We build handling and assembly stations, and we now buy their single linear axes from three sources that don't interchange. We want one ball screw linear unit, supplied without a motor, for use both level and upright.

1. Quantity: 200 a year. Works cost: at most 900 euros each.
2. Working stroke: 226 mm.
3. Payload: 60 kg level, 35 kg upright.
4. Further loads, taken one at a time: 50 kg overhung 100 mm sideways; 25 kg overhung 500 mm lengthwise; the servo's peak thrust, resisted at the mounting surface.
5. Speed: 500 mm/s at 3000 rpm, driven directly by our 400 W servo (1.27 N m rated, 3.8 N m peak). Idle torque: at most 0.6 N m.
6. Repeatability: within 0.03 mm either way.
7. Overall size, input shaft included: at most 700 x 190 x 135 mm. Mass: at most 16.5 kg.
8. Our tooling plates have four M10 screws on 140 x 82 mm, and two 6 mm dowels on the centreline, 82 mm apart across the travel.
9. Our motor bracket has an 80 mm spigot and four M8 threads on an 87 mm square. The coupling takes an 18 mm shaft, 45 mm long, with a 6 mm key.
10. Our machine frames take M8 screws in pairs, 40 mm apart across the travel.
11. The stations are dusty, with some fine swarf. Neither may reach the screw.
12. All lubrication must be possible from outside, with the payload in place.
13. If the drive fails at full speed with 60 kg level, the unit must stop the load without hard parts colliding.

Motor, brake, limit switches, cables and guards are ours.

The designer's answer:

## What the loads do to the guide

I put the guide's four supports 153 mm apart along the travel and 73.5 mm apart across it. The table top is 70 mm above the screw.

| Case | Vertical load on the worst support |
|---|---|
| 60 kg level | 589/4 = 147 N |
| 50 kg, 100 mm aside | 49 N m/0.0735/2 + 490/4 = 456 N |
| 25 kg, 500 mm ahead | 122.5 N m/0.153/2 + 245/4 = 462 N |
| Peak thrust, 2150 N at the table | 150 N m/0.153/2 = 492 N |

Moments size this guide; the payload's weight alone hardly matters.

## The lead follows from the servo

Upright, the screw lifts 35 kg plus about 5 kg of carriage, so 392 N. I take 90% efficiency and the full 0.6 N m of idle torque.

| Lead | Speed at 3000 rpm | Torque going up | Verdict |
|---|---|---|---|
| 5 mm | 250 mm/s | 0.95 N m | too slow |
| 10 mm | 500 mm/s | 1.29 N m | chosen |
| 20 mm | 1000 mm/s | 1.99 N m | far over the 1.27 N m rating |

At 10 mm the climb is 2% over the rated torque, but it lasts about half a second and the way down needs little. Over both strokes the root mean square is 0.91 N m, before acceleration. Peak thrust is 2π x 0.9 x 3.8/0.010 = 2150 N, against the screw's 29 kN rating.

The 18 mm shaft sets the diameters behind it: a 20 mm bearing journal, then a 25 mm screw, which leaves a 2.5 mm shoulder. The cost aim decides for a rolled screw with a lightly preloaded nut, not a ground one.

## A guide that fits the height and the price

| Guide | Result |
|---|---|
| Two size 15 profiled rails on top | 51 + 40 + 24 = 115 mm before any table; 20 mm then reaches the limit. Two long milled seats and four ball carriages |
| Plain sliding shoes | 25 kg at 500 mm drags with 0.15 x (923 + 678) = 240 N, or 0.42 N m, and needs running play |
| Grooved rollers on two round rods | chosen: low drag, adjustable, beside the rail and so low |

Four 35 mm rollers with upright axes straddle the rail. Their grooves touch the 12 mm rods at 30° to the horizontal, so 492 N of vertical load spreads a roller outward with 492/tan 30° = 850 N. The carriage must hold its two legs together against that. Its bridge is 11 mm thick over a channel only 32 mm wide. The stress there is 2 x 850 x 44.5/(194 x 11²/6) = 19 N/mm², or 28 with 400 N of preload, against a yield of about 160. Fatigue at the channel's 0.5 mm corners is still to be worked out.

Two rollers sit on fixed studs. The other two have eccentric studs with 0.75 mm of throw, set from below to preload the guide.

## Getting the thrust out through a slot

The screw runs inside an 80 mm square rail, and the nut's holder rises through a 14 mm slot in its top. The holder's head lies in the carriage's channel, with two ears in milled slits 51 mm above the screw. Peak thrust makes 2150 x 0.051 = 110 N m, which the ears' faces carry as about 830 N at each end of their 132 mm. Four M8 grub screws against the ears' ends take the thrust itself.

## Keeping dust off the screw

A bellows folds to about a fifth of its open length, so 286 mm of total travel needs 286/4 = 72 mm more at each end. That gives about 780 mm overall, over the limit. A stainless strip over the slot adds no length. Inside the carriage it rises 15.5 mm over the holder in a wave 186 mm long, which fits the 194 mm body. At 58 mm radius, bending stress is 190 000 x 0.2/(2 x 58) = 330 N/mm², a third of full-hard 301's yield, but it reverses at every pass, so the fatigue life has to be calculated.

Plastic sliders lay the strip down again. Sprung, oiled felts in the end plates wipe the rods.

## Screw ends and overrun

Two single angular contact bearings, 14 mm wide each, would need 39 mm with the lock nut. A double-row 3204 needs 31.6 mm and fits between the seat's floor and the outer face, which are 34 mm apart in the 45 mm block. The far 6204 slides in its bore, with 2 mm of room for expansion. The bracket's 87 mm square sets the 102 mm block.

Polyurethane tubes round the screw meet the nut 15 mm before an end plate reaches a block. Spare travel is 40 mm at the drive end and 20 mm at the far end, so neither buffer touches within the stroke. The moving 65 kg carries 8 J at 500 mm/s, and the turning screw another 8 J. At an estimated 400 N/mm the tube takes ½ x 400 x 15² = 45 J, and stops 16 J in 9 mm.

## Materials and processes at 200 a year

| Pieces | Material | Process and what it asks |
|---|---|---|
| Rail, carriage, end blocks | aluminium 6063-T6 | extruded, milled, anodised; slots and screw ports run full length |
| Nut holder | aluminium 6061-T6 | extruded; ears and lands milled |
| Guide rods | 100Cr6 | hardened, ground, chromed; plain cylinders with tapered ends |
| Studs | 42CrMo4 | turned from hexagon bar |
| Roller washers | C45 | turned, faces ground, since they set roller height |
| End plates, strip sliders | acetal | milled; 400 a year of each won't repay a mould |
| Slide keys | acetal | laser cut from sheet |
| Cover strip | stainless 301 | cut from spring strip |
| Strip clamps | S235 | laser cut |
| Felts; their springs | felt; stainless 304 | die cut; coiled |
| Buffers | TPU | cut from tube |
| Plate sleeves, grease tube | 11SMnPb30, brass C360 | turned |

Screw, nut, bearings, rollers, nipples, warning labels and fasteners are bought. The unit carries no cables or hoses.

## Assembly and service

1. Lay the rods in the rail's open seats and roll the lips over them.
2. Bolt the holder to the nut, feed the screw in, and lay the strip over the holder.
3. Run on the carriage with its rollers. Set the eccentrics at mid-stroke.
4. Fit grease tube, grub screws, sliders and end plates.
5. Hang the blocks on the rods' ends, free by 0.3 mm all round, and fit the bearings. Run the nut up to each block so that the screw centres it, then bolt it. This saves dowels.
6. Draw the strip taut and clamp it.
7. Stick a warning label on top of each block.

Four oil nipples in the end plates feed the felts. One grease nipple in the carriage's side serves the nut at any position. Felts are changed with the end plate slid back.

## Check against the brief

| Need | Verdict |
|---|---|
| 900 euros | not shown until the parts are quoted; served by the rolled screw, extrusions, roller guide and undowelled blocks |
| Stroke 226 mm | met, within 286 mm between the blocks |
| 60 kg level | not shown: 147 N vertically and about 655 N sideways a roller, with the load centred and preload included, must be checked against its rating |
| 35 kg upright | open: the climb is 2% over rated torque if idle torque is at its limit; the root mean square with the buyer's accelerations is to be worked out |
| Overhung loads, peak thrust | not shown: up to 492 N vertically and 1250 N sideways a roller, with preload; rating and life to be calculated, deflection to be tested |
| 500 mm/s | open: lead and servo give it, but that the nut may run at 25 mm x 3000 rpm = 75 000 must be confirmed by its maker before release |
| Idle torque, repeatability | to be tested |
| Size | met: 635 x 170 x 121 of 700 x 190 x 135 mm |
| Mass | met: 14.8 of 16.5 kg, reckoned as 11 kg plus 1.7 kg for each 100 mm of stroke |
| Plate, bracket, shaft, frame | sizes as in the brief; the buyer must still say whether the bracket's spigot is open in the middle, since the 35 mm lock nut stands 2.6 mm into its recess |
| Dust | open: inside the carriage the strip is lifted, and gaps of 2 mm at the end plates and 4 mm beside the rail lead to the slot; they need seals, then a test |
| Lubrication | met: all nipples face outward below the table; bearings and rollers are sealed |
| Overrun | 16 J, plus what the servo's rotor brings, against 45 J; to be tested. A servo still pushing at its peak adds 32 J, too much, so the buyer's limit switches must cut it off first |

Weak spots still open:

- The slotted rail and thin bridge give. I estimate that 50 kg at 100 mm opens the guide by about 0.1 mm, so the sliders have 0.5 mm of play. The buyer must say how much give he allows; 14 mm of height is left for a thicker bridge.
- The screw runs back under load, so an upright axis depends on the servo's brake. If that wears, the coupling slips or the motor is taken off, 40 kg drops, so a label on each end block warns to prop the carriage before anyone reaches under it or takes off the motor. There are two, since the motor may be at the top or at the bottom. The unit has no lock of its own; whether it needs one must be settled with the buyer.
- The end plates' sleeves may seat fully only once the plastic has settled.

design.py (build123d, millimetres) builds the pieces and their assembly, and ends with product, the parts list, where each made piece names the folder of its shop programs. Its other words: bodies: what moves as one, the first standing still; joins: how the copies of a body hold; joints: a tree, each at 0 in the pose drawn; flexible: thin and springy; stops: copies that meet at the end of a range; couples: gears, screws, belts and cables; order: each copy with the way it comes from, and how far; show: about six seconds of the product at work; bends: pressed aside as the other moves; carries: the load of its use; yearly: how many are made in a year; spec: the ratings, loads, sizes and flows of such a product; tools: tool points with their payload; unit: two parts of one bought reducer or screw; tolerances: datums, sizes and fits that matter, by piece. Part 1 of 2:

FILE: design.py
"""Ball screw linear unit, 80 frame, 226 mm stroke, with an external roller guide and a bare input shaft."""
import math

from build123d import *


# x runs along the rail, away from the input shaft. Heights are taken from the screw's axis.

# Axis
STROKE = 226
SPARE_DRIVE, SPARE_FAR = 40, 20  # travel beyond the stroke
LEAD = 10  # right hand
CARRIAGE_X = 8

# Shop sizes
PITCH = {4: 0.7, 6: 1, 8: 1.25, 10: 1.5}  # ISO coarse threads
CORE = {4: 3.3, 6: 5, 8: 6.8, 10: 8.5}  # their tap drills
DRILL_POINT = 140
LEAD_IN = 0.5  # chamfer of bores, holes and shaft ends
EDGE = 0.3  # chamfer of tapped and small holes
DIE_R = 0.5  # least corner of an extrusion
FIT = 0.02  # play of a locating fit, on the diameter
SLIDE_FIT, SLIDE_TOL = 0.06, 0.015  # play between milled faces that are slid together, and the tolerance of each, either way
PIN_PRESS = 0.02  # the hole of a pressed m6 pin is reamed so much under size
ROOM = 0.5  # play, each way, where the tolerances of several extrusions add up

# Carriage
CARRIAGE_L, CARRIAGE_W = 214, 170  # over the end plates
CARRIAGE_LOW, CARRIAGE_TOP, CARRIAGE_R = 3, 70, 1.5
PLATE_T = 10
BODY_L = CARRIAGE_L - 2 * PLATE_T
ARCH_W, ARCH_Z, ARCH_R = 88, 42, 3  # room for rail and rods
TOP_SLOT = (8.5, 5, 14.5, 14, 2.5)  # mouth, lip, chamber, depth, bevel: for M8 nuts
TOP_SLOT_PITCH = 117
SIDE_SLOT = (5.2, 2.5, 8.4, 9, 1)  # keeps an M5 nut, ISO 4032, from turning
SIDE_SLOT_Z = 55.5
LOAD_M, LOAD_DEEP, LOAD_PATTERN = 10, 20, (140, 82)  # the payload's screws
LOAD_DOWEL_D, LOAD_DOWEL_DEEP = 6, 8  # H7, midway between the M10 holes
CHANNEL_W, CHANNEL_TOP = 32, 59  # milled for the holder's head, and narrow, since the bridge over it holds the legs together
GRUB_M, GRUB_L, GRUB_Y, GRUB_Z, GRUB_SLIT = 8, 25, 22, 51, 4.5  # open screw ports, whose milled slits take the holder's ears
GRUB_DEEP, SLIT_LEAD_IN = 34, 1
SIGHT_D, SIGHT_PITCH = 9, 27  # holes beside the adjustable rollers

# Roller guide
ROLLER_X, ROLLER_Y = 76.5, 58.5
ROLLER_D, ROLLER_B, ROLLER_BORE, ROLLER_RING, ROLLER_REACH = 35, 15.9, 12, 18, 21.75  # LFR5201-12; reach: its axis to the rod's
GOTHIC_R, GOTHIC_ANGLE = 6.5, 30  # flanks of its groove
ROD_D, ROD_Z = 12, 20
ROD_Y = ROLLER_Y - ROLLER_REACH
ROD_OUT = 8  # each end stands out of the rail into a block, and shows in its slot
ROD_END_PLAY, ROD_TAPER, ROD_TAPER_L = 0.2, 2.5, 4.3  # the taper leads rollers, felts and blocks on
WASHER_D, WASHER_BORE, WASHER_T = 18, 12.1, 2
POCKET_Z = ROD_Z + ROLLER_B / 2 + WASHER_T  # roof of the roller pockets
POCKET_HALF, POCKET_R = 20, 10
HEAD_AF, HEAD_H, HEAD_FACE = 17, 6, 16.4  # stud heads
STUD_M, STUD_L, STUD_PILOT = 10, 18.5, 3  # lengths above the pocket's roof
STUD_SEAT, STUD_DEEP = STUD_PILOT + 1, STUD_L + 1.5 * PITCH[STUD_M]  # their holes
RELIEF_D, RELIEF_W = 7.7, 3  # DIN 76
STACK = ROLLER_B + WASHER_T  # from a stud's head to the pocket's roof
THROW, SHANK_D, SHANK_L, STUD_GAP = 0.75, 10, 7, 0.3  # eccentric stud
LOCK_M, LOCK_L, LOCK_HOLE, LOCK_BORE, LOCK_SUNK = 6, 40, 6.4, 12, 3  # the cap screw through it, which clamps stud, roller and washer to the roof from below
SHANK_DEEP, LOCK_DEEP = SHANK_L + 1, LOCK_L + LOCK_SUNK - HEAD_H - STACK + 2 * PITCH[LOCK_M]  # their hole

# Rail
RAIL_W, RAIL_R = 80, 6
RAIL_L = STROKE + SPARE_DRIVE + SPARE_FAR + CARRIAGE_L
ROD_L = RAIL_L + 2 * ROD_OUT - ROD_END_PLAY
CAVITY_D, CAVITY_W, CAVITY_R = 64, 50, 3  # round, with flats as on the nut's flange
SLOT_W = 14
BED_W, BED_DEEP = 20.6, 1.2  # the strip's bed, deeper than the sliders can lift
BOLT_PITCH = 64
BOLT_M, BOLT_L, BOLT_DEEP = 8, 45, 24  # block screws

# End blocks
BLOCK_W, BLOCK_T, BLOCK_R = 102, 45, 2
AXIS_Z = BLOCK_W / 2
FACE_X = RAIL_L / 2 + BLOCK_T
BLOCK_SLOT = (8.4, 2.5, 14.5, 11, 2)  # for M8 nuts, ISO 4032 or DIN 557
BLOCK_SLOT_PITCH = 40
RECESS_D, RECESS_DEEP = 80, 5  # pilot of the motor bracket
BRACKET_HOLE, BRACKET_PITCH, SLIT_W = 8.5, 87, 3  # for its M8 screws
NOTCH_W, NOTCH_DEEP = 14.5, 10  # room for their heads
NOTCH_R = 3.5  # inside corner
BOLT_BORE = 14
BOLT_HOLE, BOLT_SUNK = 9, 20
SEAT_D = 47  # bearing seat H7
SEAT_DEEP, THROAT_D = 34, 30
UNDERCUT_D, UNDERCUT_DEEP = 40, 1  # the seat's floor touches the outer ring only
SOCKET_D = ROD_D + 0.6  # the block hangs on the rods' ends, free by 0.3 each way to centre itself on the screw
MOUTH_W, MOUTH_H, MOUTH_R = 26, 6.2, 2.6  # where the strip enters
MOUTH_DEEP, MOUTH_LEAD_IN = 4, 1
CHINK_W, CHINK_H, CHINK_DEEP = 25, 4.1, 23.5  # lower pocket behind it, under a full thread's length
PINCH_M, TENSION_X, PINCH_X = 8, 10, 20  # grub screws: the inner one draws the strip taut, the outer one clamps it
PINCH_L, TENSION_L, TENSION_POINT = 10, 12, 2  # ISO 4026, and ISO 4027 with its cone
DIMPLE_D, DIMPLE_DEEP = 5, 2  # room for that cone under the strip
LABEL_L, LABEL_W, LABEL_T, LABEL_R, LABEL_X = 18, 84, 0.5, 2, 34.5  # warning on the block's top, clear of the grub screws

# Screw and its bearings
SCREW_D, JOURNAL_D, JOURNAL_PITCH = 25, 20, 1
SHAFT_D, SHAFT_L = 18, 45
KEYWAY_W, KEYWAY_L, KEYWAY_DEEP = 6, 40, 3.5  # DIN 6885
FIXED_B, BEARING_RING = 20.6, 28.6  # bearing 3204
FLOAT_B, FLOAT_GAP, FLOAT_TAIL = 14, 2, 3  # bearing 6204, its room to slide, the journal beyond it
SEAL_GAP, SEAL_SUNK, SEAL_LAND = 0.2, 0.5, 3  # faces of the sealed bearings
SHIM_BORE, SHIM_T = 37, 0.5  # DIN 988, chosen and lapped on fitting until the outer ring has no end play
BORE_CLIP = dict(t=1.75, slot=1.85, groove=49.5, lug=6.4, back=4.4, hole=2.5, gap=7.3)  # DIN 472, 47 x 1.75
SHAFT_CLIP = dict(t=1.2, slot=1.3, groove=19, lug=4, back=2.6, hole=2, gap=3.6)  # DIN 471, 20 x 1.2
CLIP_DEEP = SEAT_DEEP - FIXED_B - SHIM_T - BORE_CLIP["t"]  # the groove's outer flank below the block's face
LOCKNUT_D, LOCKNUT_H, LOCKNUT_NOSE, LOCKNUT_NOSE_H = 35, 11, 28, 1
LOCKNUT_LEAF, LOCKNUT_SLIT, LOCKNUT_M, LOCKNUT_PIN, LOCKNUT_PCD = 5, 1, 4, 4, 27.5  # its lock and spanner holes
CAP_H, CAP_WALL, CAP_SUNK, CAP_GRIP = 10, 1.5, 6, 0.2  # closes the far bore; its rubber skin, about 0.7 thick on a steel shell, is squeezed 14%
SHOULDER_X = SEAT_DEEP - FACE_X  # the screw's shoulder on the fixed bearing
FLOAT_X = FACE_X - SEAT_DEEP + FLOAT_GAP  # and on the floating one
THREAD_X = SHOULDER_X - FIXED_B + LEAD_IN  # where the lock nut's thread ends
RUN_OUT_D, RUN_OUT_W = 18.6, 1.5  # its relief

# Ball nut, DIN 69051 form B
NUT_D, NUT_L, NUT_WIPER_D = 40, 85, 32.5
FLANGE_D, FLANGE_W, FLANGE_T, FLANGE_PCD, FLANGE_HOLE = 62, 48, 12, 51, 6.6
FLANGE_ANGLES = (45, 90, 135, 225, 270, 315)
FLANGE_M, FLANGE_SCREW_L, FLANGE_DEEP = 6, 25, 15

# Buffers: polyurethane tubes round the screw, which meet the nut in the spare travel
BUFFER_D, BUFFER_BORE, BUFFER_STROKE = 40, 28, 15  # about 400 N/mm, and 45 J before the end plate meets the block
BUFFER_SEAT, BUFFER_GRIP, BUFFER_LEAD_IN = 5.5, 1, 1  # pressed dry into the block, by more than the tube scatters
BUFFER_L = BUFFER_SEAT + (CARRIAGE_L - NUT_L) / 2 + BUFFER_STROKE

# Nut holder
BARREL_L, WEB_W, WEB_R = NUT_L - 2 * FLANGE_T, 12, 1  # the nut lies in the carriage's middle
HOLDER_L, HOLDER_W, HOLDER_LOW, HOLDER_TOP = 168, CHANNEL_W - 2 * ROOM, 41, 58  # its head
LAND_PLAY, LAND_TOL = 0.1, 0.02  # in the channel, and the tolerance of each face, either way
LAND_W = CHANNEL_W - LAND_PLAY  # the head's milled sides above the ears, which place it across
EAR_L, EAR_Y, EAR_T, EAR_R, EAR_TIP = 132, GRUB_Y + 2.5, GRUB_SLIT - SLIDE_FIT, 2.5, 1.5  # the ears' faces bear the thrust's moment, their ends the thrust
EAR_GAP = 14  # where the grease tube passes
TRACK_W, TRACK_Z, TRACK_R = 21, 53.8, 3.5  # the strip's way over it
RAMP_FROM, RAMP_TO, RAMP_ANGLE = 35, 64, 22  # the ramps stay clear of the strip
KEY_L, KEY_W, KEY_T, KEY_PLAY, KEY_X = 18, 5, 3, 0.4, 32.5  # two keys carry it
PIN_D, PIN_L, PIN_X, PIN_Z = 5, 30, 72, 53  # cross pins, ISO 2338

# Grease way: from a nipple in the carriage's +y side, through a tube into the holder, and down to the nut
GREASE_Z, PLUG_M, PLUG_L, PLUG_DEEP = 45.5, 4, 4, 5.3
NIPPLE_M, NIPPLE_L, NIPPLE_AF, NIPPLE_H, NIPPLE_BORE, NIPPLE_DEEP = 6, 6, 7, 3, 2, 7.5  # DIN 3405 A
TUBE_D, TUBE_BORE, TUBE_L = 9, 3, (CARRIAGE_W - HOLDER_W) / 2 - NIPPLE_H  # the nipple ends flush
TUBE_THREAD, TUBE_DEEP, TUBE_RELIEF_D, TUBE_RELIEF_W = 8, 9.5, 4.6, 2  # its M6 end
TUBE_HOLE, SPANNER_D, SPANNER_DEEP = TUBE_D + ROOM, 11, 2  # its way through the carriage, and room for a socket on the nipple

# Cover strip
STRIP_W = 20
STRIP_T, STRIP_GRIP = 0.2, 22
STRIP_Z = RAIL_W / 2 - BED_DEEP
WAVE_R, WAVE_ANGLE, WAVE_CREST = 58, 30, 35  # the wave that travels with the carriage
WAVE_RUN = 2 * WAVE_R * math.sin(math.radians(WAVE_ANGLE))
WAVE_RISE = 2 * WAVE_R * (1 - math.cos(math.radians(WAVE_ANGLE)))
EYE_D, EYE_SHIFT = 5, 1  # a hole near each end, on whose outer edge the tension screw's cone bears, and how far that can draw it
EYE_X = RAIL_L / 2 + TENSION_X - EYE_SHIFT
TENSION_Z = STRIP_Z + STRIP_T - (EYE_D - TENSION_POINT) / 2 + EYE_SHIFT  # that cone's point
CLAMP_L, CLAMP_T, CLAMP_R, CLAMP_HOLE = CHINK_DEEP, 2, 1, 9  # flush with the block when it is home
SLIDER_L, SLIDER_PLAY, SLIDER_LIFT, SLIDER_R = 32, 0.1, 0.5, 1  # lift: its play under the channel's roof, which sinks under an overhung load
FORK_W = PIN_D + 2 * SLIDER_LIFT

# End plates and wipers
GATE_W, GATE_R, ROD_ROOM = 84, 3, 7.5  # opening for the rail, and radius round the rods
PLATE_CORNER = 1.6  # inside corners of the slots
PLATE_SLOT = (*SIDE_SLOT[:2], 9.5, SIDE_SLOT[3], 2)  # wider than the carriage's side slot, so that a nut passes those corners
PLATE_BORE, PLATE_Z, OILER_Y, OILER_Z = 11, 42, 39, 56  # counterbores of the screws, in line with the studs, and of the oil nipples
PLATE_M, PLATE_SCREW_L, PLATE_DEEP = 6, 12, 10.5
PLATE_HOLE, PLATE_SUNK, OILER_SUNK = 9, 7, 3
INSERT_D, INSERT_L, INSERT_GRIP, INSERT_KNURL = 8, 6, 0.08, 8.6  # brass threads for the oil nipples: hole, length, grip of the body, knurl
SLEEVE_BORE, SLEEVE_PRESS, COLLAR_D, COLLAR_T = 6.2, 0.08, 10.6, 0.8  # a steel sleeve takes the screw's preload off the plastic
PLATE_NIP = 0.1  # its collar squeezes the plate on to the carriage by so much before it seats
SLEEVE_L = PLATE_T - PLATE_SUNK + COLLAR_T - PLATE_NIP
OILWAY_Y, OILWAY_LOW, OILWAY_W, OILWAY_DEEP = 49, 33, 3, 3  # a groove that the carriage's end face closes
DRIP_D, DRIP_SUNK, DRIP_ANGLE, DRIP_L = 2, 2.2, 25, 8  # a slanted hole from its foot on to the felt
FELT_H, FELT_T, FELT_FRONT, FELT_BACK, FELT_PLAY = 13.8, 5, 40.5, 52, 0.2
WIPER_CENTRE, WIPER_WALL, WIPER_SLOT = 59, 2, 4  # T-shaped pocket in the plate, to the centre of its round end
WINDOW_W, WINDOW_Y = 10, 46  # felt and spring are changed through it, with the plate slid back
WIPER_H, WIPER_T = FELT_H + FELT_PLAY, FELT_T + FELT_PLAY
SPRING_D, SPRING_WIRE, SPRING_COILS = 4.8, 0.6, 9
SPRING_L = round(WIPER_CENTRE + math.sqrt(WIPER_H**2 - SPRING_D**2) / 2 - FELT_BACK, 2)
SPRING_FREE = SPRING_L + 2  # follows the felt as it wears; off the rail, a felt comes out by less than the rod's taper

SIDES = (-1, 1)
CORNERS = [(a, b) for a in SIDES for b in SIDES]
BASE = (Align.CENTER, Align.CENTER, Align.MIN)


def facing(point, normal):
    """A place whose z points out of a face."""
    return Plane(point, z_dir=normal).location


def polar(radius, angle):
    return radius * math.cos(math.radians(angle)), radius * math.sin(math.radians(angle))


def drill_tip(d):
    return d / 2 / math.tan(math.radians(DRILL_POINT / 2))


def drilled_depth(m, deep):
    """Depth, at full diameter, of the tap drill under a thread of that depth."""
    return deep + 1.6 * PITCH[m]


class SteppedHole(BasePartObject):
    """A hole of (diameter, depth) steps below each place, with a chamfered mouth and the drill's point."""

    def __init__(self, *steps, lead_in=LEAD_IN, point=True):
        radius, top = steps[0][0] / 2, lead_in
        outline = [(0, 0)] + [(radius + lead_in, 0)] * bool(lead_in)
        for d, deep in steps:
            outline += [(d / 2, -top), (d / 2, -deep)]
            top = deep
        outline.append((0, -top - drill_tip(steps[-1][0]) * point))
        section = Face(Wire.make_polygon([(r, 0, z) for r, z in outline]))
        super().__init__(Solid.revolve(section, 360, Axis.Z), mode=Mode.SUBTRACT)


class TappedHole(SteppedHole):
    def __init__(self, m, deep, drilled=None, lead_in=EDGE):
        super().__init__((m, deep), (CORE[m], drilled or drilled_depth(m, deep)), lead_in=lead_in)


class TSlot(BaseSketchObject):
    """A nut slot whose mouth lies at each place and opens toward +y."""

    def __init__(self, sizes, corner=DIE_R):
        mouth, lip, chamber, deep, bevel = sizes
        half = [(mouth / 2, 1), (mouth / 2, -lip), (chamber / 2, -lip), (chamber / 2, bevel - deep), (chamber / 2 - bevel, -deep)]
        slot = Face(Wire.make_polygon([*((-x, y) for x, y in half), *half[::-1]]))
        slot = slot.fillet_2d(corner, [v for v in slot.vertices() if v.Y < -lip - 0.1 or abs(v.X) > mouth / 2 + 0.1])
        super().__init__(slot, mode=Mode.SUBTRACT)


class VGroove(BasePartObject):
    """A 90 degree groove with round ends below each place, along x: the lead-in of a flat opening."""

    def __init__(self, long, wide):
        mouth = Face(Wire([Edge.make_line((0, wide / 2, 0), (0, 0, -wide / 2)), Edge.make_line((0, 0, -wide / 2), (0, -wide / 2, 0)), Edge.make_line((0, -wide / 2, 0), (0, wide / 2, 0))]))
        ends = [Solid.make_cone(wide / 2, 0, wide / 2, Plane((end * long / 2, 0, 0), (-end, 0, 0), (0, 0, -1))) for end in SIDES]
        super().__init__(Solid.extrude(Pos(-long / 2, 0, 0) * mouth, (long, 0, 0)).fuse(*ends), mode=Mode.SUBTRACT)


def sharp_corners(sketch):
    """The vertices at which a sketch's outline has a kink."""
    ends = [(tuple(edge.position_at(t)), edge.tangent_at(t)) for edge in sketch.edges() for t in (0, 1)]

    def kinked(at):
        first, second = [way for point, way in ends if math.dist(point, at) < 1e-4]
        return abs(first.dot(second)) < 0.99

    return [vertex for vertex in sketch.vertices() if kinked(tuple(vertex))]


# Extruded sections: across to the right, height upward


def rail_section():
    with BuildSketch() as section:
        RectangleRounded(RAIL_W, RAIL_W, RAIL_R)
        with BuildSketch(mode=Mode.SUBTRACT) as cavity:
            Circle(CAVITY_D / 2)
            Rectangle(CAVITY_W, CAVITY_D + 1, mode=Mode.INTERSECT)
            fillet(sharp_corners(cavity), CAVITY_R)
        Rectangle(SLOT_W, RAIL_W, align=(Align.CENTER, Align.MIN), mode=Mode.SUBTRACT)
        with GridLocations(2 * ROD_Y, 2 * ROD_Z, 2, 2):  # the upper seats' lips are rolled over the rods; the lower grooves stay empty
            Circle(ROD_D / 2, mode=Mode.SUBTRACT)
        fillet([v for v in sharp_corners(section) if v.Y < STRIP_Z], DIE_R)
        with GridLocations(BOLT_PITCH, BOLT_PITCH, 2, 2):
            Circle(CORE[BOLT_M] / 2, mode=Mode.SUBTRACT)
    return section.sketch


def block_section():
    with BuildSketch() as section:
        RectangleRounded(BLOCK_W, BLOCK_W, BLOCK_R)
        with PolarLocations(BLOCK_W / 2, 3, start_angle=180, angular_range=270):
            with Locations(*[Location((0, side * BLOCK_SLOT_PITCH / 2), -90) for side in SIDES]):
                TSlot(BLOCK_SLOT)
        with GridLocations(BOLT_PITCH, BOLT_PITCH, 2, 2):
            Circle(BOLT_HOLE / 2, mode=Mode.SUBTRACT)
        with GridLocations(BRACKET_PITCH, BRACKET_PITCH, 2, 2):
            Circle(BRACKET_HOLE / 2, mode=Mode.SUBTRACT)
        with PolarLocations((BRACKET_PITCH + BOLT_PITCH) / 4 * math.sqrt(2), 4, start_angle=45):
            Rectangle((BRACKET_PITCH - BOLT_PITCH) / math.sqrt(2), SLIT_W, mode=Mode.SUBTRACT)
        fillet(sharp_corners(section), DIE_R)
        Circle(THROAT_D / 2, mode=Mode.SUBTRACT)
    return section.sketch


def slotted_outline(corner, side_slot):
    """What the carriage and its end plates have in common."""
    with BuildSketch() as outline:
        with Locations((0, (CARRIAGE_TOP + CARRIAGE_LOW) / 2)):
            RectangleRounded(CARRIAGE_W, CARRIAGE_TOP - CARRIAGE_LOW, CARRIAGE_R)
        with Locations(*[(side * TOP_SLOT_PITCH / 2, CARRIAGE_TOP) for side in SIDES]):
            TSlot(TOP_SLOT, corner)
        with Locations(*[Location((side * CARRIAGE_W / 2, SIDE_SLOT_Z), -90 * side) for side in SIDES]):
            TSlot(side_slot, corner)
    return outline.sketch


def carriage_section(stock=0):
    """stock: what the extrusion leaves on the channel and its slits."""
    with BuildSketch() as section:
        add(slotted_outline(DIE_R, SIDE_SLOT))
        RectangleRounded(ARCH_W, 2 * ARCH_Z, ARCH_R, mode=Mode.SUBTRACT)
        RectangleRounded(CHANNEL_W - 2 * stock, 2 * (CHANNEL_TOP - stock), DIE_R, mode=Mode.SUBTRACT)
        with Locations((0, GRUB_Z)):
            Rectangle(2 * GRUB_Y, GRUB_SLIT - 2 * stock, mode=Mode.SUBTRACT)
            with GridLocations(2 * GRUB_Y, 0, 2, 1):
                Circle(CORE[GRUB_M] / 2, mode=Mode.SUBTRACT)
        fillet(sharp_corners(section), DIE_R)
    return section.sketch


def plate_section():
    with BuildSketch() as section:
        add(slotted_outline(PLATE_CORNER, PLATE_SLOT))
        RectangleRounded(GATE_W, 2 * ARCH_Z, GATE_R, mode=Mode.SUBTRACT)
        with Locations(*[(side * ROD_Y, ROD_Z) for side in SIDES]):
            Circle(ROD_ROOM, mode=Mode.SUBTRACT)
        fillet(sharp_corners(section), DIE_R)
    return section.sketch


def flange_outline():
    with BuildSketch() as outline:
        Circle(FLANGE_D / 2)
        Rectangle(FLANGE_W, FLANGE_D + 1, mode=Mode.INTERSECT)
        fillet(sharp_corners(outline), CAVITY_R)
    return outline.sketch


def holder_section(bore=NUT_D, stock=0):
    """stock: what the extrusion leaves on the lands and ears."""
    with BuildSketch() as section:
        add(flange_outline())
        Rectangle(WEB_W, HOLDER_TOP, align=(Align.CENTER, Align.MIN))
        fillet([v for v in sharp_corners(section) if v.Y < HOLDER_LOW], WEB_R)
        with Locations((0, (HOLDER_LOW + HOLDER_TOP) / 2)):
            RectangleRounded(HOLDER_W, HOLDER_TOP - HOLDER_LOW, DIE_R)
        with Locations((0, GRUB_Z)):
            RectangleRounded(2 * EAR_Y, EAR_T + 2 * stock, EAR_TIP + stock)
            RectangleRounded(LAND_W + 2 * stock, HOLDER_TOP - GRUB_Z, DIE_R, align=(Align.CENTER, Align.MIN))
        Circle(bore / 2, mode=Mode.SUBTRACT)
    return section.sketch


# Frame


def make_rail():
    with BuildPart() as rail:
        with BuildSketch(Plane.YZ):
            add(rail_section())
        extrude(amount=RAIL_L / 2, both=True)
        with BuildSketch(Plane.XY.offset(STRIP_Z)):
            Rectangle(RAIL_L, BED_W)
        extrude(amount=BED_DEEP, mode=Mode.SUBTRACT)
        for end in SIDES:
            with Locations(*[facing((end * RAIL_L / 2, a * BOLT_PITCH / 2, b * BOLT_PITCH / 2), (end, 0, 0)) for a, b in CORNERS]):
                SteppedHole((BOLT_M, BOLT_DEEP), lead_in=EDGE, point=False)
    return rail.part


def make_guide_rod():
    with BuildPart() as rod:
        with BuildSketch(Plane.XZ):
            half = [(0, ROD_L / 2), (ROD_D / 2 - ROD_TAPER, ROD_L / 2), (ROD_D / 2, ROD_L / 2 - ROD_TAPER_L)]
            Polygon(*[(r, -z) for r, z in half], *half[::-1], align=None)
        revolve(axis=Axis.Z)
    return rod.part


def make_end_block():
    """The face that meets the rail lies at x = 0, the outer face toward -x."""
    outer = Plane.YZ.offset(-BLOCK_T)
    with BuildPart() as block:
        with BuildSketch(Plane.YZ):
            add(block_section())
        extrude(amount=-BLOCK_T)
        with Locations(facing((-BLOCK_T, 0, 0), (-1, 0, 0))):
            SteppedHole((RECESS_D, RECESS_DEEP), lead_in=EDGE, point=False)
        with Locations(facing((RECESS_DEEP - BLOCK_T, 0, 0), (-1, 0, 0))):
            SteppedHole((SEAT_D, SEAT_DEEP - RECESS_DEEP), (UNDERCUT_D, SEAT_DEEP - RECESS_DEEP + UNDERCUT_DEEP), point=False)
        with Locations(facing((0, 0, 0), (1, 0, 0))):
            SteppedHole((BUFFER_D - BUFFER_GRIP, BUFFER_SEAT), lead_in=BUFFER_LEAD_IN, point=False)
        with BuildSketch(outer.offset(CLIP_DEEP)):
            Circle(BORE_CLIP["groove"] / 2)
        extrude(amount=BORE_CLIP["slot"], mode=Mode.SUBTRACT)
        with BuildSketch(outer):
            with GridLocations(BOLT_PITCH, BOLT_PITCH, 2, 2):
                Circle(BOLT_BORE / 2)
        extrude(amount=BOLT_SUNK, mode=Mode.SUBTRACT)
        with BuildSketch(Plane.YZ):
            with GridLocations(BLOCK_W, BLOCK_W, 2, 2):
                RectangleRounded(2 * NOTCH_W, 2 * NOTCH_W, NOTCH_R)
        extrude(amount=-NOTCH_DEEP, mode=Mode.SUBTRACT)
        with BuildSketch(Plane.YZ):
            with Locations((0, STRIP_Z + MOUTH_H / 2)):
                RectangleRounded(MOUTH_W, MOUTH_H, MOUTH_R)
        extrude(amount=-MOUTH_DEEP, mode=Mode.SUBTRACT)
        with BuildSketch(Plane.YZ):
            with Locations((0, STRIP_Z + CHINK_H / 2)):
                SlotOverall(CHINK_W, CHINK_H)
        extrude(amount=-CHINK_DEEP, mode=Mode.SUBTRACT)
        with Locations(Plane.YZ.location * Pos(0, STRIP_Z + MOUTH_LEAD_IN)):
            VGroove(STRIP_W, 4 * MOUTH_LEAD_IN)
        with Locations(*[(-x, 0, BLOCK_W / 2) for x in (TENSION_X, PINCH_X)]):
            SteppedHole((PINCH_M, BLOCK_W / 2 - STRIP_Z - CHINK_H + 2 * PITCH[PINCH_M]), lead_in=0, point=False)
        with Locations((-TENSION_X, 0, STRIP_Z)):
            SteppedHole((DIMPLE_D, DIMPLE_DEEP), lead_in=0)
        with Locations(*[facing((0, side * ROD_Y, ROD_Z), (1, 0, 0)) for side in SIDES]):
            SteppedHole((SOCKET_D, ROD_OUT), lead_in=0, point=False)
    return block.part


def make_buffer():
    with BuildPart() as buffer:
        Cylinder(BUFFER_D / 2, BUFFER_L, align=BASE)
        Hole(BUFFER_BORE / 2)
    return buffer.part


def make_cover_strip():
    """Flat spring strip, drawn as it lies: bent over the holder, its underside on z = 0 and the wave's crest at x = 0."""
    half = RAIL_L / 2 + STRIP_GRIP
    with BuildPart() as strip:
        with BuildSketch(Plane.XZ):
            with BuildLine():
                for lift in (0, STRIP_T):
                    Line((-WAVE_CREST, WAVE_RISE + lift), (WAVE_CREST, WAVE_RISE + lift))
                    for end in SIDES:
                        crest = (end * WAVE_CREST, WAVE_RISE - WAVE_R)
                        foot = (end * (WAVE_CREST + WAVE_RUN), WAVE_R)
                        CenterArc(crest, WAVE_R + lift, 90, -end * WAVE_ANGLE)
                        CenterArc(foot, WAVE_R - lift, -90, -end * WAVE_ANGLE)
                        Line((foot[0], lift), (end * half - CARRIAGE_X, lift))
                for end in SIDES:
                    Line((end * half - CARRIAGE_X, 0), (end * half - CARRIAGE_X, STRIP_T))
            make_face()
        extrude(amount=STRIP_W / 2, both=True)
        with Locations(*[(end * EYE_X - CARRIAGE_X, 0, STRIP_T) for end in SIDES]):
            Hole(EYE_D / 2)
    return strip.part


def make_strip_clamp():
    with BuildPart() as clamp:
        with BuildSketch():
            RectangleRounded(CLAMP_L, STRIP_W, CLAMP_R)
            with Locations((CLAMP_L / 2 - TENSION_X, 0)):
                Circle(CLAMP_HOLE / 2, mode=Mode.SUBTRACT)
        extrude(amount=CLAMP_T)
    return clamp.part


# Carriage


def make_carriage():
    with BuildPart() as carriage:
        with BuildSketch(Plane.YZ):
            add(carriage_section())
        extrude(amount=BODY_L / 2, both=True)
        with Locations((0, 0, CARRIAGE_TOP)):
            with GridLocations(*LOAD_PATTERN, 2, 2):
                TappedHole(LOAD_M, LOAD_DEEP, lead_in=0)
            with GridLocations(0, LOAD_PATTERN[1], 1, 2):
                SteppedHole((LOAD_DOWEL_D, LOAD_DOWEL_DEEP + 1), lead_in=EDGE)
        with BuildSketch():  # roller pockets, open to the rail and to the ends
            with Locations(*[(end * (ROLLER_X + POCKET_HALF), 0) for end in SIDES]):
                RectangleRounded(4 * POCKET_HALF, 2 * (ROLLER_Y + POCKET_HALF), POCKET_R)
        extrude(amount=POCKET_Z, mode=Mode.SUBTRACT)
        with Locations(*[facing((end * ROLLER_X, ROLLER_Y, POCKET_Z), (0, 0, -1)) for end in SIDES]):
            SteppedHole((ROLLER_BORE, STUD_SEAT), (STUD_M, STUD_DEEP), (CORE[STUD_M], drilled_depth(STUD_M, STUD_DEEP)))
        with Locations(*[facing((end * (ROLLER_X - THROW), -ROLLER_Y, POCKET_Z), (0, 0, -1)) for end in SIDES]):
            SteppedHole((SHANK_D, SHANK_DEEP), (LOCK_M, LOCK_DEEP), (CORE[LOCK_M], drilled_depth(LOCK_M, LOCK_DEEP)))
        with Locations(*[facing((end * ROLLER_X + side * SIGHT_PITCH / 2, -CARRIAGE_W / 2, ROD_Z), (0, -1, 0)) for end, side in CORNERS]):
            SteppedHole((SIGHT_D, CARRIAGE_W / 2 - ROLLER_Y - POCKET_HALF + POCKET_R), point=False)
        for end in SIDES:
            with Locations(*[facing((end * BODY_L / 2, side * GRUB_Y, GRUB_Z), (end, 0, 0)) for side in SIDES]):
                SteppedHole((GRUB_M, GRUB_DEEP), lead_in=EDGE, point=False)
            with Locations(Plane((end * BODY_L / 2, 0, GRUB_Z), (0, 1, 0), (end, 0, 0))):
                VGroove(2 * GRUB_Y, GRUB_SLIT + 2 * SLIT_LEAD_IN)
            with Locations(*[facing((end * BODY_L / 2, side * ROLLER_Y, PLATE_Z), (end, 0, 0)) for side in SIDES]):
                TappedHole(PLATE_M, PLATE_DEEP)
        with Locations(facing((0, CARRIAGE_W / 2, GREASE_Z), (0, 1, 0))):
            SteppedHole((SPANNER_D, SPANNER_DEEP), (TUBE_HOLE, CARRIAGE_W / 2), lead_in=0, point=False)
    return carriage.part


def oilway(side):
    """The groove from the nipple down toward the felt."""
    return [(side * OILER_Y, OILER_Z), (side * OILWAY_Y, OILER_Z - OILWAY_Y + OILER_Y), (side * OILWAY_Y, OILWAY_LOW + OILWAY_W / 2)]


def drip_hole(side):
    """Where the slanted hole leaves the groove's foot, and its direction."""
    down, inward = polar(1, DRIP_ANGLE)
    return Vector(-DRIP_SUNK, side * OILWAY_Y, OILWAY_LOW), Vector(-inward, 0, -down)


def make_end_plate():
    """The face that meets the carriage lies at x = 0, the outer face toward -x."""
    with BuildPart() as plate:
        with BuildSketch(Plane.YZ):
            add(plate_section())
        extrude(amount=-PLATE_T)
        with Locations(*[facing((-PLATE_T, side * ROLLER_Y, PLATE_Z), (-1, 0, 0)) for side in SIDES]):
            CounterBoreHole(PLATE_HOLE / 2, PLATE_BORE / 2, PLATE_SUNK)
        with Locations(*[facing((-PLATE_T, side * OILER_Y, OILER_Z), (-1, 0, 0)) for side in SIDES]):
            CounterBoreHole(INSERT_D / 2, PLATE_BORE / 2, OILER_SUNK)
        with BuildSketch(Plane.YZ.offset(-WIPER_WALL)):  # pockets for felts and springs
            with Locations((0, ROD_Z)):
                SlotCenterToCenter(2 * WIPER_CENTRE, WIPER_H)
        extrude(amount=-WIPER_T, mode=Mode.SUBTRACT)
        with BuildSketch(Plane.YZ):
            with Locations((0, ROD_Z)):
                SlotCenterToCenter(2 * WIPER_CENTRE, WIPER_SLOT)
                SlotCenterToCenter(2 * WINDOW_Y, WINDOW_W)
        extrude(amount=-WIPER_WALL, mode=Mode.SUBTRACT)
        with BuildSketch(Plane.YZ):
            for side in SIDES:
                way = oilway(side)
                for a, b in zip(way, way[1:]):
                    SlotCenterPoint((Vector(a) + Vector(b)) / 2, b, OILWAY_W)
        extrude(amount=-OILWAY_DEEP, mode=Mode.SUBTRACT)
        with Locations(*[facing(*drip_hole(side)) for side in SIDES]):
            Cylinder(DRIP_D / 2, 2 * DRIP_L, mode=Mode.SUBTRACT)
    return plate.part


def make_plate_sleeve():
    with BuildPart() as sleeve:
        Cylinder((PLATE_HOLE + SLEEVE_PRESS) / 2, SLEEVE_L, align=BASE)
        chamfer(sleeve.edges().sort_by(Axis.Z)[-1], EDGE)
        Cylinder(COLLAR_D / 2, COLLAR_T, align=BASE)
        Hole(SLEEVE_BORE / 2)
    return sleeve.part


def make_nut_holder():
    with BuildPart() as holder:
        with BuildSketch(Plane.YZ):
            add(holder_section())
        extrude(amount=HOLDER_L / 2, both=True)
        with BuildSketch(Plane.XY.offset(HOLDER_LOW)):  # the barrel is shorter than the head
            with GridLocations(HOLDER_L + BARREL_L, 0, 2, 1):
                Rectangle(HOLDER_L, FLANGE_D)
        extrude(amount=-HOLDER_LOW - FLANGE_D, mode=Mode.SUBTRACT)
        with BuildSketch(Plane.XY.offset(HOLDER_TOP)):  # and so are the ears
            with GridLocations(HOLDER_L, HOLDER_W + HOLDER_L - EAR_L, 2, 2):
                RectangleRounded(HOLDER_L - EAR_L, HOLDER_L - EAR_L, EAR_R)
            with GridLocations(0, HOLDER_W + EAR_Y, 1, 2):
                RectangleRounded(EAR_GAP, EAR_Y, EAR_R)
        extrude(amount=HOLDER_LOW - HOLDER_TOP, mode=Mode.SUBTRACT)
        with BuildSketch(Plane.XZ):  # the strip's track, with a ramp at each end
            foot = TRACK_Z - (HOLDER_L / 2 - RAMP_FROM) * math.tan(math.radians(RAMP_ANGLE))
            half = [(RAMP_FROM, TRACK_Z), (HOLDER_L / 2, foot), (HOLDER_L / 2, HOLDER_TOP)]
            Polygon(*half, *[(-x, z) for x, z in half[::-1]], align=None)
        extrude(amount=TRACK_W / 2, both=True, mode=Mode.SUBTRACT)
        with BuildSketch(Plane.XY.offset(HOLDER_TOP)):
            with GridLocations(HOLDER_L, 0, 2, 1):
                RectangleRounded(HOLDER_L - 2 * RAMP_TO, TRACK_W, TRACK_R)
        extrude(amount=HOLDER_LOW - HOLDER_TOP, mode=Mode.SUBTRACT)
        with BuildSketch(Plane.XY.offset(STRIP_Z + WAVE_RISE - KEY_T)):
            with GridLocations(2 * KEY_X, 0, 2, 1):
                SlotOverall(KEY_L + KEY_PLAY, KEY_W + KEY_PLAY, rotation=90)
        extrude(amount=KEY_T, mode=Mode.SUBTRACT)
        with Locations(*[facing((end * PIN_X, HOLDER_W / 2, PIN_Z), (0, 1, 0)) for end in SIDES]):
            SteppedHole((PIN_D - PIN_PRESS, HOLDER_W), lead_in=EDGE, point=False)
        with Locations(facing((BARREL_L / 2, 0, 0), (1, 0, 0))):
            SteppedHole((NUT_D, 1), point=False)
        with Locations(*[facing((BARREL_L / 2, *polar(FLANGE_PCD / 2, a)), (1, 0, 0)) for a in FLANGE_ANGLES]):
            TappedHole(FLANGE_M, FLANGE_DEEP)
        with Locations(facing((0, HOLDER_W / 2, GREASE_Z), (0, 1, 0))):  # grease way: in from the side, and down to the nut
            TappedHole(NIPPLE_M, TUBE_DEEP, HOLDER_W / 2)
        with Locations((0, 0, TRACK_Z)):
            TappedHole(PLUG_M, PLUG_DEEP, TRACK_Z - NUT_D / 2 + 1, lead_in=0)
    return holder.part


def make_grease_tube():
    """Its shoulder bears on z = 0."""
    run = (NIPPLE_M - TUBE_RELIEF_D) / 2
    with BuildPart() as tube:
        with BuildSketch(Plane.XZ):
            Polygon((0, -TUBE_THREAD), (TUBE_RELIEF_D / 2, -TUBE_THREAD), (NIPPLE_M / 2, run - TUBE_THREAD), (NIPPLE_M / 2, -TUBE_RELIEF_W), (TUBE_RELIEF_D / 2, -TUBE_RELIEF_W),
                    (TUBE_RELIEF_D / 2, 0), (TUBE_D / 2 - EDGE, 0), (TUBE_D / 2, EDGE), (TUBE_D / 2, TUBE_L), (0, TUBE_L), align=None)
        revolve(axis=Axis.Z)
        Hole(TUBE_BORE / 2)
        with Locations((0, 0, TUBE_L)):
            TappedHole(NIPPLE_M, NIPPLE_DEEP, lead_in=0)
    return tube.part


def slider_section():
    """Along to the right, from the face that meets the end plate; height above the strip."""
    flat = BODY_L / 2 - SLIDER_PLAY - WAVE_CREST - WAVE_RUN
    high = CHANNEL_TOP - SLIDER_LIFT - STRIP_Z - STRIP_T
    sole = WAVE_R - STRIP_T
    with BuildSketch() as section:
        with Locations((flat, sole)):
            Circle(sole)
        Rectangle(flat, high, align=Align.MIN)
        Rectangle(SLIDER_L, high, align=Align.MIN, mode=Mode.INTERSECT)
        pin = (BODY_L / 2 - SLIDER_PLAY - PIN_X - ROOM, PIN_Z - STRIP_Z - STRIP_T)
        SlotCenterPoint((SLIDER_L, pin[1]), pin, FORK_W, mode=Mode.SUBTRACT)
        fillet([v for v in sharp_corners(section) if v.Y > SLIDER_R], SLIDER_R)  # the heel stays square, and pushes grit along the strip
    return section.sketch


def make_strip_slider():
    with BuildPart() as slider:
        with BuildSketch(Plane.XZ):
            add(slider_section())
        extrude(amount=STRIP_W / 2, both=True)
    return slider.part


def make_slide_key():
    with BuildPart() as key:
        with BuildSketch():
            SlotOverall(KEY_L, KEY_W)
        extrude(amount=KEY_T)
    return key.part


def make_felt_wiper():
    """The rod's axis is the z axis."""
    with BuildPart() as felt:
        with BuildSketch() as outline:
            with Locations((FELT_FRONT - ROD_Y, 0)):
                Rectangle(FELT_BACK - FELT_FRONT, FELT_H, align=(Align.MIN, Align.CENTER))
            Circle(ROD_D / 2, mode=Mode.SUBTRACT)
            fillet(sharp_corners(outline), DIE_R)
        extrude(amount=FELT_T)
    return felt.part


def make_wiper_spring():
    with BuildPart() as spring:
        Cylinder(SPRING_D / 2, SPRING_L, align=BASE)
        Hole(SPRING_D / 2 - SPRING_WIRE)
    return spring.part


def stud_head():
    """A hexagon under z = 0, chamfered on its lower face."""
    corner = HEAD_AF / math.sqrt(3)
    drop = (corner - HEAD_FACE / 2) * math.tan(math.radians(30))
    with BuildPart() as head:
        with BuildSketch():
            RegularPolygon(corner, 6)
        extrude(amount=-HEAD_H)
        with BuildSketch(Plane.XZ):
            Polygon((0, -HEAD_H), (HEAD_FACE / 2, -HEAD_H), (corner + 0.01, drop - HEAD_H), (corner + 0.01, 0), (0, 0), align=None)
        revolve(axis=Axis.Z, mode=Mode.INTERSECT)
    return head.part


def make_fixed_stud():
    journal, pilot, tip = (ROLLER_BORE - FIT) / 2, STACK + STUD_PILOT, STACK + STUD_L
    run = (STUD_M - RELIEF_D) / 2
    with BuildPart() as stud:
        add(stud_head())
        with BuildSketch(Plane.XZ):
            Polygon((0, 0), (journal, 0), (journal, pilot - LEAD_IN), (journal - LEAD_IN, pilot), (RELIEF_D / 2, pilot), (RELIEF_D / 2, pilot + RELIEF_W),
                    (STUD_M / 2, pilot + RELIEF_W), (STUD_M / 2, tip - run), (RELIEF_D / 2, tip), (0, tip), align=None)
        revolve(axis=Axis.Z)
    return stud.part


def make_eccentric_stud():
    """Head and journal stand on the z axis, the shank toward +x."""
    with BuildPart() as stud:
        add(stud_head())
        Cylinder((ROLLER_BORE - FIT) / 2, STACK - STUD_GAP, align=BASE)
        with Locations((THROW, 0, 0)):
            Cylinder((SHANK_D - FIT) / 2, STACK + SHANK_L, align=BASE)
        chamfer(stud.edges().sort_by(Axis.Z)[-1], LEAD_IN)
        with Locations((THROW, 0, 0)):
            Hole(LOCK_HOLE / 2)
        with Locations(facing((0, 0, -HEAD_H), (0, 0, -1))):
            SteppedHole((LOCK_BORE, LOCK_SUNK), lead_in=0, point=False)
    return stud.part


def make_roller_washer():
    with BuildPart() as washer:
        Cylinder(WASHER_D / 2, WASHER_T, align=BASE)
        Hole(WASHER_BORE / 2)
    return washer.part


# Bought parts


def make_ball_screw():
    # The ball thread is drawn at its major diameter
    tip, tail, clip = -FACE_X - SHAFT_L, FLOAT_X + FLOAT_B + FLOAT_TAIL, FLOAT_X + FLOAT_B + SHAFT_CLIP["t"]
    shaft, journal, body, groove = SHAFT_D / 2, JOURNAL_D / 2, SCREW_D / 2, SHAFT_CLIP["groove"] / 2
    with BuildPart() as screw:
        with BuildSketch():
            Polygon((tip, 0), (tail, 0), (tail, journal - LEAD_IN), (tail - LEAD_IN, journal), (clip, journal), (clip, groove), (clip - SHAFT_CLIP["slot"], groove),
                    (clip - SHAFT_CLIP["slot"], journal), (FLOAT_X, journal), (FLOAT_X, body), (SHOULDER_X, body), (SHOULDER_X, journal), (THREAD_X + RUN_OUT_W, journal),
                    (THREAD_X + RUN_OUT_W, RUN_OUT_D / 2), (THREAD_X, RUN_OUT_D / 2), (THREAD_X, journal), (LEAD_IN - FACE_X, journal),
                    (-FACE_X, journal - LEAD_IN), (-FACE_X, shaft), (tip + LEAD_IN, shaft), (tip, shaft - LEAD_IN), align=None)
        revolve(axis=Axis.X)
        with BuildSketch(Plane.XY.offset(shaft)):
            with Locations((tip + SHAFT_L / 2, 0)):
                SlotOverall(KEYWAY_L, KEYWAY_W)
        extrude(amount=-KEYWAY_DEEP, mode=Mode.SUBTRACT)
    return screw.part


def make_ball_nut():
    """The flange's seating face lies at x = 0, the body toward -x."""
    with BuildPart() as nut:
        with BuildSketch(Plane.YZ):
            Circle((NUT_D - FIT) / 2)
        extrude(amount=FLANGE_T - NUT_L)
        chamfer(nut.edges().sort_by(Axis.X)[0], LEAD_IN)
        with BuildSketch(Plane.YZ):
            add(flange_outline())
            with Locations(*[polar(FLANGE_PCD / 2, a) for a in FLANGE_ANGLES]):
                Circle(FLANGE_HOLE / 2, mode=Mode.SUBTRACT)
        extrude(amount=FLANGE_T)
        with Locations(facing((FLANGE_T, 0, 0), (1, 0, 0)), facing((FLANGE_T - NUT_L, 0, 0), (-1, 0, 0))):
            CounterBoreHole(SCREW_D / 2, NUT_WIPER_D / 2, 1)
        with Locations((-BARREL_L / 2, 0, NUT_D / 2)):  # ordered here, since the rail hides the stock nut's port in the flange
            Hole(CORE[PLUG_M] / 2, NUT_D / 4)
    return nut.part


def make_inner_ring(bore, ring, wide):
    with BuildPart() as inner:
        Cylinder(ring / 2, wide, align=BASE)
        Hole(bore / 2)
        chamfer(inner.edges().filter_by(GeomType.CIRCLE).group_by(SortBy.RADIUS)[0], EDGE)
    return inner.part


def make_outer_ring(ring, outside, wide):
    """With its balls and seals."""
    with BuildPart() as outer:
        Cylinder(outside / 2, wide, align=BASE)
        chamfer(outer.edges().filter_by(GeomType.CIRCLE), EDGE)
        Hole(ring / 2 + SEAL_GAP / 4)
        with Locations((0, 0, 0), (0, 0, wide)):
            Cylinder(outside / 2 - SEAL_LAND, 2 * SEAL_SUNK, mode=Mode.SUBTRACT)
    return outer.part


def make_track_roller():
    out, up = polar(GOTHIC_R - ROD_D / 2, GOTHIC_ANGLE)
    with BuildPart() as roller:
        add(make_outer_ring(ROLLER_RING, ROLLER_D, ROLLER_B))
        with BuildSketch(Plane.XZ):  # gothic groove: it touches the rod on both flanks
            with Locations((ROLLER_REACH + out, ROLLER_B / 2 + up)):
                Circle(GOTHIC_R)
            with Locations((ROLLER_REACH + out, ROLLER_B / 2 - up)):
                Circle(GOTHIC_R, mode=Mode.INTERSECT)
        revolve(axis=Axis.Z, mode=Mode.SUBTRACT)
    return roller.part


def make_lock_nut():
    """Its nose bears on z = 0. A set screw spreads the slit and locks the thread."""
    with BuildPart() as nut:
        with Locations((0, 0, LOCKNUT_NOSE_H)):
            Cylinder(LOCKNUT_D / 2, LOCKNUT_H - LOCKNUT_NOSE_H, align=BASE)
        chamfer(nut.edges().filter_by(GeomType.CIRCLE), LEAD_IN)
        Cylinder(LOCKNUT_NOSE / 2, LOCKNUT_NOSE_H, align=BASE)
        Hole(JOURNAL_D / 2)
        with Locations((LOCKNUT_D / 2, 0, LOCKNUT_H - LOCKNUT_LEAF - LOCKNUT_SLIT)):
            Box(LOCKNUT_D - JOURNAL_D / 2, LOCKNUT_D, LOCKNUT_SLIT, align=BASE, mode=Mode.SUBTRACT)
        with Locations((LOCKNUT_PCD / 2, 0, LOCKNUT_H)):
            Hole(LOCKNUT_M / 2, LOCKNUT_LEAF + LOCKNUT_SLIT / 2)
        with Locations(*[(0, side * LOCKNUT_PCD / 2, LOCKNUT_H) for side in SIDES]):
            Hole(LOCKNUT_PIN / 2, LOCKNUT_LEAF)
    return nut.part


def make_shim():
    with BuildPart() as shim:
        Cylinder((SEAT_D - 0.1) / 2, SHIM_T, align=BASE)
        Hole(SHIM_BORE / 2)
    return shim.part


def make_bore_circlip(t, slot, groove, lug, back, hole, gap):
    outer = groove / 2
    reach, across = outer - lug + hole, gap / 2 + hole
    turn = math.asin(across / reach)
    with BuildPart() as ring:
        with BuildSketch() as flat:
            Circle(outer + back)
            with Locations((0, -0.2 * back)):
                Circle(outer - 0.8 * back, mode=Mode.SUBTRACT)
            with Locations(Location((0, 0), math.degrees(turn))):
                with Locations((-gap / 4, -outer)):
                    Rectangle(2 * hole + gap / 2, 2 * lug)
            mirror(about=Plane.YZ)
            Circle(outer, mode=Mode.INTERSECT)
            Rectangle(gap, 2 * outer, align=(Align.CENTER, Align.MAX), mode=Mode.SUBTRACT)
            fillet(flat.vertices(), 0.2 * back)
            with Locations(*[(side * across, -reach * math.cos(turn)) for side in SIDES]):
                Circle(hole / 2, mode=Mode.SUBTRACT)
        extrude(amount=t)
    return ring.part


def make_shaft_circlip(t, slot, groove, lug, back, hole, gap):
    inner, across = groove / 2, (gap + lug) / 2
    with BuildPart() as ring:
        with BuildSketch() as flat:
            with Locations((0, 0.2 * back)):
                Circle(inner + 0.8 * back)
            with Locations(*[(side * across, -0.6 * inner) for side in SIDES]):
                Rectangle(lug, inner + lug, align=(Align.CENTER, Align.MAX))
            Circle(inner + lug, mode=Mode.INTERSECT)
            Circle(inner, mode=Mode.SUBTRACT)
            Rectangle(gap, inner + 2 * lug, align=(Align.CENTER, Align.MAX), mode=Mode.SUBTRACT)
            fillet(flat.vertices(), 0.15 * back)
            with Locations(*[(side * across, -math.sqrt((inner + lug - hole) ** 2 - across**2)) for side in SIDES]):
                Circle(hole / 2, mode=Mode.SUBTRACT)
        extrude(amount=t)
    return ring.part


def make_end_cap():
    with BuildPart() as cap:
        Cylinder((SEAT_D + CAP_GRIP) / 2, CAP_H, align=BASE)
        chamfer(cap.edges().filter_by(GeomType.CIRCLE), LEAD_IN)
        Cylinder(SEAT_D / 2 - CAP_WALL, CAP_H - CAP_WALL, align=BASE, mode=Mode.SUBTRACT)
    return cap.part


def make_warning_label():
    with BuildPart() as label:
        with BuildSketch():
            RectangleRounded(LABEL_L, LABEL_W, LABEL_R)
        extrude(amount=LABEL_T)
    return label.part


def make_nipple():
    with BuildPart() as nipple:
        with BuildSketch():
            RegularPolygon(NIPPLE_AF / 2, 6, major_radius=False)
        extrude(amount=NIPPLE_H)
        with Locations((0, 0, -NIPPLE_L)):
            Cylinder(NIPPLE_M / 2, NIPPLE_L, align=BASE)
        chamfer(nipple.edges().sort_by(Axis.Z)[0], LEAD_IN)
        with Locations((0, 0, NIPPLE_H)):
            CounterSinkHole(NIPPLE_BORE / 2, NIPPLE_M / 2, counter_sink_angle=120)
    return nipple.part


def make_insert():
    # Drawn at the root of its knurl, which is melted into the plastic
    with BuildPart() as insert:
        with Locations((0, 0, -INSERT_L)):
            Cylinder((INSERT_D + INSERT_GRIP) / 2, INSERT_L, align=BASE)
        Hole(NIPPLE_M / 2)
    return insert.part


def make_cap_screw(m, length):
    head, key = {6: (10, 5), 8: (13, 6)}[m]  # ISO 4762
    with BuildPart() as screw:
        Cylinder(head / 2, m, align=BASE)
        with Locations((0, 0, -length)):
            Cylinder(m / 2, length, align=BASE)
        ends = screw.edges().filter_by(GeomType.CIRCLE).sort_by(Axis.Z)
        chamfer([ends[0], ends[-1]], 0.6)
        with BuildSketch(Plane.XY.offset(m)):
            RegularPolygon(key / 2, 6, major_radius=False)
        extrude(amount=-0.55 * m, mode=Mode.SUBTRACT)
    return screw.part


def make_set_screw(m, length, point=None):
    with BuildPart() as screw:  # ISO 4026, or ISO 4027 with a cone down to that point
        with Locations((0, 0, -length)):
            Cylinder(m / 2, length, align=BASE)
        chamfer(screw.edges().sort_by(Axis.Z)[0], (m - point) / 2 if point else min(0.12 * m, 0.6))
        with BuildSketch():
            RegularPolygon(m / 4, 6, major_radius=False)
        extrude(amount=-0.39 * length, mode=Mode.SUBTRACT)
    return screw.part

def make_cross_pin():
    with BuildPart() as pin:  # ISO 2338
        Cylinder(PIN_D / 2, PIN_L, align=BASE)
        chamfer(pin.edges().filter_by(GeomType.CIRCLE), LEAD_IN)
    return pin.part


if __name__ == "__main__":
    frame = Location((0, 0, AXIS_Z))
    slide = Location((CARRIAGE_X, 0, AXIS_Z))
    turns = [Rot(0, 0, 0), Rot(0, 0, 180)]  # drive end, far end
    blocks = [frame * turn * Pos(-RAIL_L / 2, 0, 0) for turn in turns]
    plates = [slide * turn * Pos(-BODY_L / 2, 0, 0) for turn in turns]
    rollers = [slide * Pos(end * ROLLER_X, side * ROLLER_Y, ROD_Z - ROLLER_B / 2) for side, end in CORNERS]  # the adjustable pair first
    outward, inward = (-1, 0, 0), (1, 0, 0)
    fixed_seat = frame * facing((SHOULDER_X, 0, 0), outward)
    float_seat = frame * facing((FLOAT_X, 0, 0), inward)
    oilers = [place * facing((OILER_SUNK - PLATE_T, side * OILER_Y, OILER_Z), outward) for place in plates for side in SIDES]
    felt_x, collar_x = -WIPER_WALL - WIPER_T / 2, -SLEEVE_L - PLATE_NIP
    grease_port = slide * facing((0, HOLDER_W / 2, GREASE_Z), (0, 1, 0))

    guide_rod, end_block, strip_clamp, end_plate = make_guide_rod(), make_end_block(), make_strip_clamp(), make_end_plate()
    strip_slider, slide_key, felt_wiper, wiper_spring = make_strip_slider(), make_slide_key(), make_felt_wiper(), make_wiper_spring()
    fixed_stud, eccentric_stud, roller_washer = make_fixed_stud(), make_eccentric_stud(), make_roller_washer()
    track_roller, roller_ring, nipple = make_track_roller(), make_inner_ring(ROLLER_BORE, ROLLER_RING, ROLLER_B), make_nipple()
    block_screw, flange_screw, plate_screw = make_cap_screw(BOLT_M, BOLT_L), make_cap_screw(FLANGE_M, FLANGE_SCREW_L), make_cap_screw(PLATE_M, PLATE_SCREW_L)
    clamp_screw, tension_screw, holder_screw = make_set_screw(PINCH_M, PINCH_L), make_set_screw(PINCH_M, TENSION_L, TENSION_POINT), make_set_screw(GRUB_M, GRUB_L)
    stud_screw, cross_pin, plate_sleeve, insert, buffer = make_cap_screw(LOCK_M, LOCK_L), make_cross_pin(), make_plate_sleeve(), make_insert(), make_buffer()
    warning_label = make_warning_label()

    assembly = Compound(children=[
        frame * make_rail(),  # Rail-1
        *[frame * facing((0, side * ROD_Y, ROD_Z), inward) * guide_rod for side in SIDES],  # Guide rod
        *[place * end_block for place in blocks],  # End block
        *[place * facing((-BUFFER_SEAT, 0, 0), inward) * buffer for place in blocks],  # Buffer
        *[place * facing((BOLT_SUNK - BLOCK_T, a * BOLT_PITCH / 2, b * BOLT_PITCH / 2), outward) * block_screw for place in blocks for a, b in CORNERS],  # Block screw
        slide * Pos(0, 0, STRIP_Z) * make_cover_strip(),  # Cover strip-1
        *[place * Pos(CLAMP_L / 2 - CHINK_DEEP, 0, STRIP_Z + STRIP_T) * strip_clamp for place in blocks],  # Strip clamp
        *[place * Pos(-TENSION_X, 0, TENSION_Z + TENSION_L) * tension_screw for place in blocks],  # Tension screw
        *[place * Pos(-PINCH_X, 0, STRIP_Z + STRIP_T + CLAMP_T + PINCH_L) * clamp_screw for place in blocks],  # Clamp screw
        *[place * Pos(-LABEL_X, 0, BLOCK_W / 2) * warning_label for place in blocks],  # Warning label
        frame * make_ball_screw(),  # Ball screw-1
        fixed_seat * make_inner_ring(JOURNAL_D, BEARING_RING, FIXED_B),  # Fixed bearing inner-1
        fixed_seat * make_outer_ring(BEARING_RING, SEAT_D, FIXED_B),  # Fixed bearing outer-1
        fixed_seat * Pos(0, 0, FIXED_B) * make_shim(),  # Shim-1
        fixed_seat * Pos(0, 0, FIXED_B + SHIM_T) * make_bore_circlip(**BORE_CLIP),  # Bore circlip-1
        fixed_seat * Pos(0, 0, FIXED_B) * make_lock_nut(),  # Lock nut-1
        fixed_seat * Pos(LOCKNUT_PCD / 2, 0, FIXED_B + LOCKNUT_H) * make_set_screw(LOCKNUT_M, LOCKNUT_LEAF + LOCKNUT_SLIT),  # Lock nut screw-1
        float_seat * make_inner_ring(JOURNAL_D, BEARING_RING, FLOAT_B),  # Far bearing inner-1
        float_seat * make_outer_ring(BEARING_RING, SEAT_D, FLOAT_B),  # Far bearing outer-1
        float_seat * Pos(0, 0, FLOAT_B) * make_shaft_circlip(**SHAFT_CLIP),  # Shaft circlip-1
        frame * facing((FACE_X - CAP_SUNK - CAP_H, 0, 0), inward) * make_end_cap(),  # End cap-1
        slide * Pos(BARREL_L / 2, 0, 0) * make_ball_nut(),  # Ball nut-1
        slide * make_nut_holder(),  # Nut holder-1
        *[slide * facing((BARREL_L / 2 + FLANGE_T, *polar(FLANGE_PCD / 2, a)), inward) * flange_screw for a in FLANGE_ANGLES],  # Flange screw
        grease_port * make_grease_tube(),  # Grease tube-1
        grease_port * Pos(0, 0, TUBE_L) * nipple,  # Nipple-1
        slide * Pos(0, 0, TRACK_Z) * make_set_screw(PLUG_M, PLUG_L),  # Plug-1
        *[slide * Location((end * KEY_X, 0, STRIP_Z + WAVE_RISE - KEY_T), 90) * slide_key for end in SIDES],  # Slide key
        *[slide * facing((end * PIN_X, -PIN_L / 2, PIN_Z), (0, 1, 0)) * cross_pin for end in SIDES],  # Cross pin
        *[place * Pos(SLIDER_PLAY, 0, STRIP_Z + STRIP_T) * strip_slider for place in plates],  # Strip slider
        slide * make_carriage(),  # Carriage-1
        *[slide * facing((end * (EAR_L / 2 + GRUB_L), side * GRUB_Y, GRUB_Z), (end, 0, 0)) * holder_screw for end, side in CORNERS],  # Holder screw
        *[place * track_roller for place in rollers],  # Track roller
        *[place * roller_ring for place in rollers],  # Roller ring
        *[place * Pos(0, 0, ROLLER_B) * roller_washer for place in rollers],  # Roller washer
        *[place * turn * eccentric_stud for place, turn in zip(rollers, turns)],  # Eccentric stud
        *[place * fixed_stud for place in rollers[2:]],  # Fixed stud
        *[place * turn * facing((THROW, 0, LOCK_SUNK - HEAD_H), (0, 0, -1)) * stud_screw for place, turn in zip(rollers, turns)],  # Stud screw
        *[place * end_plate for place in plates],  # End plate
        *[place * facing((collar_x, side * ROLLER_Y, PLATE_Z), inward) * plate_sleeve for place in plates for side in SIDES],  # Plate sleeve
        *[place * facing((collar_x, side * ROLLER_Y, PLATE_Z), outward) * plate_screw for place in plates for side in SIDES],  # Plate screw
        *[place * insert for place in oilers],  # Insert
        *[place * nipple for place in oilers],  # Nipple
        *[place * Plane((felt_x - FELT_T / 2, side * ROD_Y, ROD_Z), (0, side, 0), inward).location * felt_wiper for place in plates for side in SIDES],  # Felt wiper
        *[place * facing((felt_x, side * FELT_BACK, ROD_Z), (0, side, 0)) * wiper_spring for place in plates for side in SIDES],  # Wiper spring
    ])


def copies(name, first, last=None):
    return [f"{name}-{n}" for n in (range(first, last + 1) if last else range(1, first + 1))]


def made(folder, material, finish, **more):
    return {"folder": folder, "material": material, "finish": finish, **more}


def thread(male, d, pitch, start, end):
    return {"male": male, "d": d, "pitch": pitch, "from": start, "to": end}


def sliding_faces(wide, thick, end_face):
    """The faces by which the holder's head lies in the carriage: two sides so far apart, and both faces of two ears or slits."""
    x, y, z = EAR_L / 4, (CHANNEL_W / 2 + GRUB_Y - GRUB_M / 2) / 2, (GRUB_Z + GRUB_SLIT / 2 + HOLDER_TOP) / 2
    return {"general": "ISO 2768-mK", "datums": [[x, y, GRUB_Z + thick / 2], [x, wide / 2, z], end_face],
            "features": [*[{"at": [x, side * wide / 2, z], "place": LAND_TOL} for side in SIDES],
                         *[{"at": [x, side * y, GRUB_Z + up * thick / 2], "place": SLIDE_TOL} for side, up in CORNERS]]}


def put(names, way=None, travel=None, **more):
    return {"put": [names] if isinstance(names, str) else names, **({"from": way, "travel": travel} if way else {}), **more}


def plate_group(n, way):
    """An end plate is loaded with its sleeves, inserts, nipples, springs and felts before it goes on the rail."""
    steps = [put(f"End plate-{n}"), put(copies("Plate sleeve", 2 * n - 1, 2 * n) + copies("Insert", 2 * n - 1, 2 * n), way, 15), put(copies("Nipple", 2 * n, 2 * n + 1), way, 15)]
    for k, side in zip((2 * n - 1, 2 * n), SIDES):
        steps += [put(f"{name}-{k}", [0, side * way[0], 0], 35) for name in ("Wiper spring", "Felt wiper")]
    return [{"group": f"wiper {n}", "steps": steps}, put(f"@wiper {n}", way, 260), put(copies("Plate screw", 2 * n - 1, 2 * n), way, 25)]


def block_group(n, way):
    """An end block takes its buffer, and is then hung on the rods' ends."""
    return [{"group": f"block {n}", "steps": [put(f"End block-{n}"), put(f"Buffer-{n}", [-way[0], 0, 0], 15)]}, put(f"@block {n}", way, 180)]
